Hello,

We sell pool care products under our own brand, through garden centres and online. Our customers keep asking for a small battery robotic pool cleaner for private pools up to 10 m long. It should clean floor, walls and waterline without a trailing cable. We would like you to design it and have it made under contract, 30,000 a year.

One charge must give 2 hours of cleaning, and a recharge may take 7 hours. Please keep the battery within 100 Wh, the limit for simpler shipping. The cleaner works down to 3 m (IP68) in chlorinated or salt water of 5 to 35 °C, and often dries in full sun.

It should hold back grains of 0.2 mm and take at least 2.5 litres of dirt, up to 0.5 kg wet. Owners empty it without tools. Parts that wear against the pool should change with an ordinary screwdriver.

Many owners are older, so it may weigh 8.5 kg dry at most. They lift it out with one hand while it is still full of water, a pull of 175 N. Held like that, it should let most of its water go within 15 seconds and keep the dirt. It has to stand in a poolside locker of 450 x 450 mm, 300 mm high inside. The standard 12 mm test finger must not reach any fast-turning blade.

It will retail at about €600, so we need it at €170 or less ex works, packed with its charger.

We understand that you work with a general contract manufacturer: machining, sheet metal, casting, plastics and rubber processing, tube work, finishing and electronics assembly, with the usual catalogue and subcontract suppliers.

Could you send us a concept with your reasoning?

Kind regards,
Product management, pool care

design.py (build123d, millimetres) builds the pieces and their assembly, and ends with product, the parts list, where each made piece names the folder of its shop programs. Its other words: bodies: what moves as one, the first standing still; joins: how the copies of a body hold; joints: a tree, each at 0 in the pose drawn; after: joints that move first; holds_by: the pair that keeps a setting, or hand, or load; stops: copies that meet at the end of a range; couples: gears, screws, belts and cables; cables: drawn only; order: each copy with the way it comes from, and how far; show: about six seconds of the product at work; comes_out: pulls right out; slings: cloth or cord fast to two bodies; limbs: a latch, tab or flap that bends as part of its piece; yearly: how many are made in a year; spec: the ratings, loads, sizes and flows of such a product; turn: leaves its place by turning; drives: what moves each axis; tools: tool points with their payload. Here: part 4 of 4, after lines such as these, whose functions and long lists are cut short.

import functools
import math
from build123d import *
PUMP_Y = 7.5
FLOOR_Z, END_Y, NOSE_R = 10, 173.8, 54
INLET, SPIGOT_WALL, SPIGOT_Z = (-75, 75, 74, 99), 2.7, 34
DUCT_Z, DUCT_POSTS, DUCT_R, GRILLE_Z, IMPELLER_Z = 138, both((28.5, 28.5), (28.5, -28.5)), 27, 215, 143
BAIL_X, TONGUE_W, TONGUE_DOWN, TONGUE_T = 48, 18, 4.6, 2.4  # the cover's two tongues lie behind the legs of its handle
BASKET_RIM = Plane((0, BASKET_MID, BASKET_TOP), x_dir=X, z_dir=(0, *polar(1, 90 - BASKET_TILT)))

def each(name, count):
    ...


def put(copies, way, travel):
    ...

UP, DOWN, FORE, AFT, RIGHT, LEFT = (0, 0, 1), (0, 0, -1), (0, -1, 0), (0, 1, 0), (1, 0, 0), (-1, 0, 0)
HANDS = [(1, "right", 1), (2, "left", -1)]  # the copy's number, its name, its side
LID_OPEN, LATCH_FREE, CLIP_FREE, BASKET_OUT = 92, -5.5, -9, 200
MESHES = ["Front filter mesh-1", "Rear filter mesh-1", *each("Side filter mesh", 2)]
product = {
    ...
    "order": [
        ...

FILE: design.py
        {"group": "pump", "steps": [  # the seals go on last, over a fitting sleeve on the shaft
            {"put": ["Pump mount-1"]}, put("Mount O-ring-1", UP, 30), put(["Pump motor-1", "Pump rotor-1"], DOWN, 70), put("Inner pump seal-1", UP, 55), put("Outer pump seal-1", UP, 45)]},
        {"group": "box cover", "steps": [
            {"put": ["Box cover-1"]}, put(each("Water electrode", 2), UP, 25), put(each("Connector O-ring", 3), UP, 10), put(["Panel connector-1", "Sensor connector-1", "Relief valve-1"], UP, 20),
            put(each("Socket nut", 4)[1:], DOWN, 25), put("@pump", DOWN, 80), put(each("Pump screw", 4), DOWN, 65)]},
        {"group": "motor box", "steps": [
            {"put": ["Motor box-1"]}, put("Desiccant bag-1", UP, 100), put("@main board", UP, 70), put(each("Main board screw", 4), UP, 70),
            *({"put": [f"@{hand} gearmotor"], "path": [[-30 * s, 0, 0], [0, 0, 70]]} for _, hand, s in HANDS),
            *(put(f"Drive shaft seal-{n}", (s, 0, 0), 30) for n, _, s in HANDS), put("@battery", UP, 100),  # the seals, over a fitting sleeve
            put("Box gasket-1", UP, 10), put("@box cover", UP, 70), put(each("Box cover screw", 16), UP, 30),
            put("Impeller-1", UP, 25), put("Impeller screw, thread lock-1", UP, 15), put("Pump duct-1", UP, 60), put(each("Duct screw", 4), UP, 90), put(each("Float", 2), UP, 35)]},
        *({"group": f"{hand} brush", "steps": [{"put": [f"Brush core-{n}"]}, put(f"{hand.title()} brush sleeve-1", (-s, 0, 0), 140)]} for n, hand, s in HANDS),
        {"group": "brush", "steps": [{"put": ["Brush hanger-1"]}, *(put(f"@{hand} brush", (s, 0, 0), 20) for _, hand, s in HANDS)]},
        {"group": "basket cover", "steps": [{"put": ["Basket cover-1"]}, put("Cover filter mesh-1", -BASKET_RIM.z_dir, 20)]},

        {"group": "basket", "steps": [
            {"put": MESHES}, put("Basket-1", DOWN, 170), put("Inlet flap-1", UP, 150),
            {"put": ["@basket cover"], "turn": {"at": list(BASKET_RIM.from_local_coords(Vector(0, 50.8, -TONGUE_DOWN))), "axis": list(LEFT), "angle": 6}, "path": [list(BASKET_RIM.y_dir * -4.5), [0, 0, 45]]}]},
        {"group": "panel board", "steps": [{"put": ["Panel board-1"]}, put(["Pod plug-1", "Charge plug-1"], DOWN, 15)]},
        # The panel's cable passes the gland before its contacts go into their plug; the two M12 plugs come on their cables
        {"group": "panel tray", "steps": [{"put": ["Panel tray-1"]}, put("Gland seal-1", DOWN, 10), put("Cable gland-1", DOWN, 15), put("Gland nut-1", UP, 20)]},
        {"group": "button", "steps": [{"put": ["Button-1"]}, put("Button magnet-1", DOWN, 10)]},
        {"group": "panel", "steps": [
            {"put": ["Light guide-1"]}, put("Panel-1", UP, 30), put("@button", UP, 15), put("Socket O-ring-1", UP, 20), put("Charging socket-1", UP, 30), put("Socket nut-1", DOWN, 12), put("Cap seal-1", UP, 20),
            put("@panel board", DOWN, 15), put(each("Panel board screw", 2), DOWN, 20), put("@panel tray", DOWN, 20)]},
        {"group": "deck", "steps": [{"put": ["Deck-1"]}, put("@panel", DOWN, 45), put(each("Panel screw", 4), DOWN, 25), put("Charging cap-1", UP, 25), put("Tether-1", UP, 40)]},
        {"group": "handle", "steps": [{"put": ["Handle-1"]}, put("Handle grip-1", DOWN, 60), put(each("Grip screw", 2), DOWN, 60)]},
        *({"group": f"{hand} hinge", "steps": [{"put": [f"Hinge arm-{n}"]}, put(f"Hinge pin-{n}", (s, 0, 0), 25)]} for n, hand, s in HANDS),
        {"group": "lid", "steps": [{"put": ["Lid-1"]}, put(["@right hinge"], DOWN, 20), put(["@left hinge"], DOWN, 20), put(each("Hinge screw", 8), DOWN, 70)]},
        {"group": "shell", "steps": [
            {"put": ["Shell-1"]}, put("Handle liner-1", (0, 0.2, 1), 110), put(each("Liner screw", 2), DOWN, 70), put("@handle", UP, 70), put(each("Handle screw", 4), DOWN, 120),
            put("@lid", UP, 90), {"put": ["Latch-1"], "path": [[0, -5.5, 0], [0, 0, -130]]}, put(each("Latch screw", 2), DOWN, 130), put("@deck", UP, 70), put(each("Deck screw", 4), DOWN, 135)]},
        {"put": ["Chassis-1"]}, put(each("Drain flap", 2), DOWN, 15), put("Inlet seal-1", UP, 110), put(each("Ballast", 2), UP, 110), put(each("Ballast screw", 4), UP, 120),
        *(put(each("Stub axle", 8)[n - 1::2] + each("Gear bush", 4)[n - 1::2], (s, 0, 0), 25) for n, _, s in HANDS),
        put("Ultrasonic sensor-1", UP, 45), put("Sensor bezel-1", FORE, 25), put(each("Bezel screw", 2), AFT, 20),
        put("@brush", DOWN, 100), *(put(f"Brush gear-{n}", (s, 0, 0), 55) for n, _, s in HANDS),
        put("@motor box", UP, 120), *(put(f"Pinion-{n}", (s, 0, 0), 70) for n, _, s in HANDS), put(each("Box foot screw", 4), DOWN, 25),  # the pinions line the box up with their bushes before it is screwed down
        put("Sensor cable plug-1", UP, 20), put("@basket", UP, 110), put("Panel cable plug-1", UP, 20), put("@shell", UP, 170), put(each("Shell screw", 6), DOWN, 130),
        *(step for n, _, s in HANDS for step in (put([f"Drive wheel-{n}", f"Idler wheel-{n}", f"Road roller-{n}", f"Road roller-{n + 2}"], (s, 0, 0), 40), put(f"Track-{n}", (s, 0, 0), 45),
                                                 put(f"Side cover-{n}", (s, 0, 0), 25), put(each("Axle screw, nylon patch lock", 8)[n - 1::2], (s, 0, 0), 15))),
    ],
    "show": [
        {"light": True, "seconds": 0.4},
        {"move": {"right drive wheel": 360, "left drive wheel": 360, "impeller": 3000}, "seconds": 2.5, "steady": True},
        {"move": {"right drive wheel": 540, "left drive wheel": 180, "impeller": 4500}, "seconds": 1.25, "steady": True},
        {"move": {"latch": LATCH_FREE}, "seconds": 0.2},
        {"move": {"lid": LID_OPEN}, "seconds": 0.9},
        {"move": {"basket": 120}, "seconds": 0.8},
    ],
    "spec": {
        "grams": 7500, "volts": 22.2, "watts": 43, "run_hours": 2, "ip": 68, "depth_m": 3, "celsius": [5, 35], "ambient": 35, "rpm": 2800, "use": "outdoor, wet",
        "flows": [{"of": "water", "bar": 0.05, "in": [0, (INLET[2] + INLET[3]) / 2, FLOOR_Z + 2], "out": [22, PUMP_Y, GRILLE_Z - 2], "open": {"inlet flap": 70}}],
        "loads": [{"on": "Handle-1", "newtons": 175, "way": list(UP)}],  # lifted out of the pool, full of water
    },
}
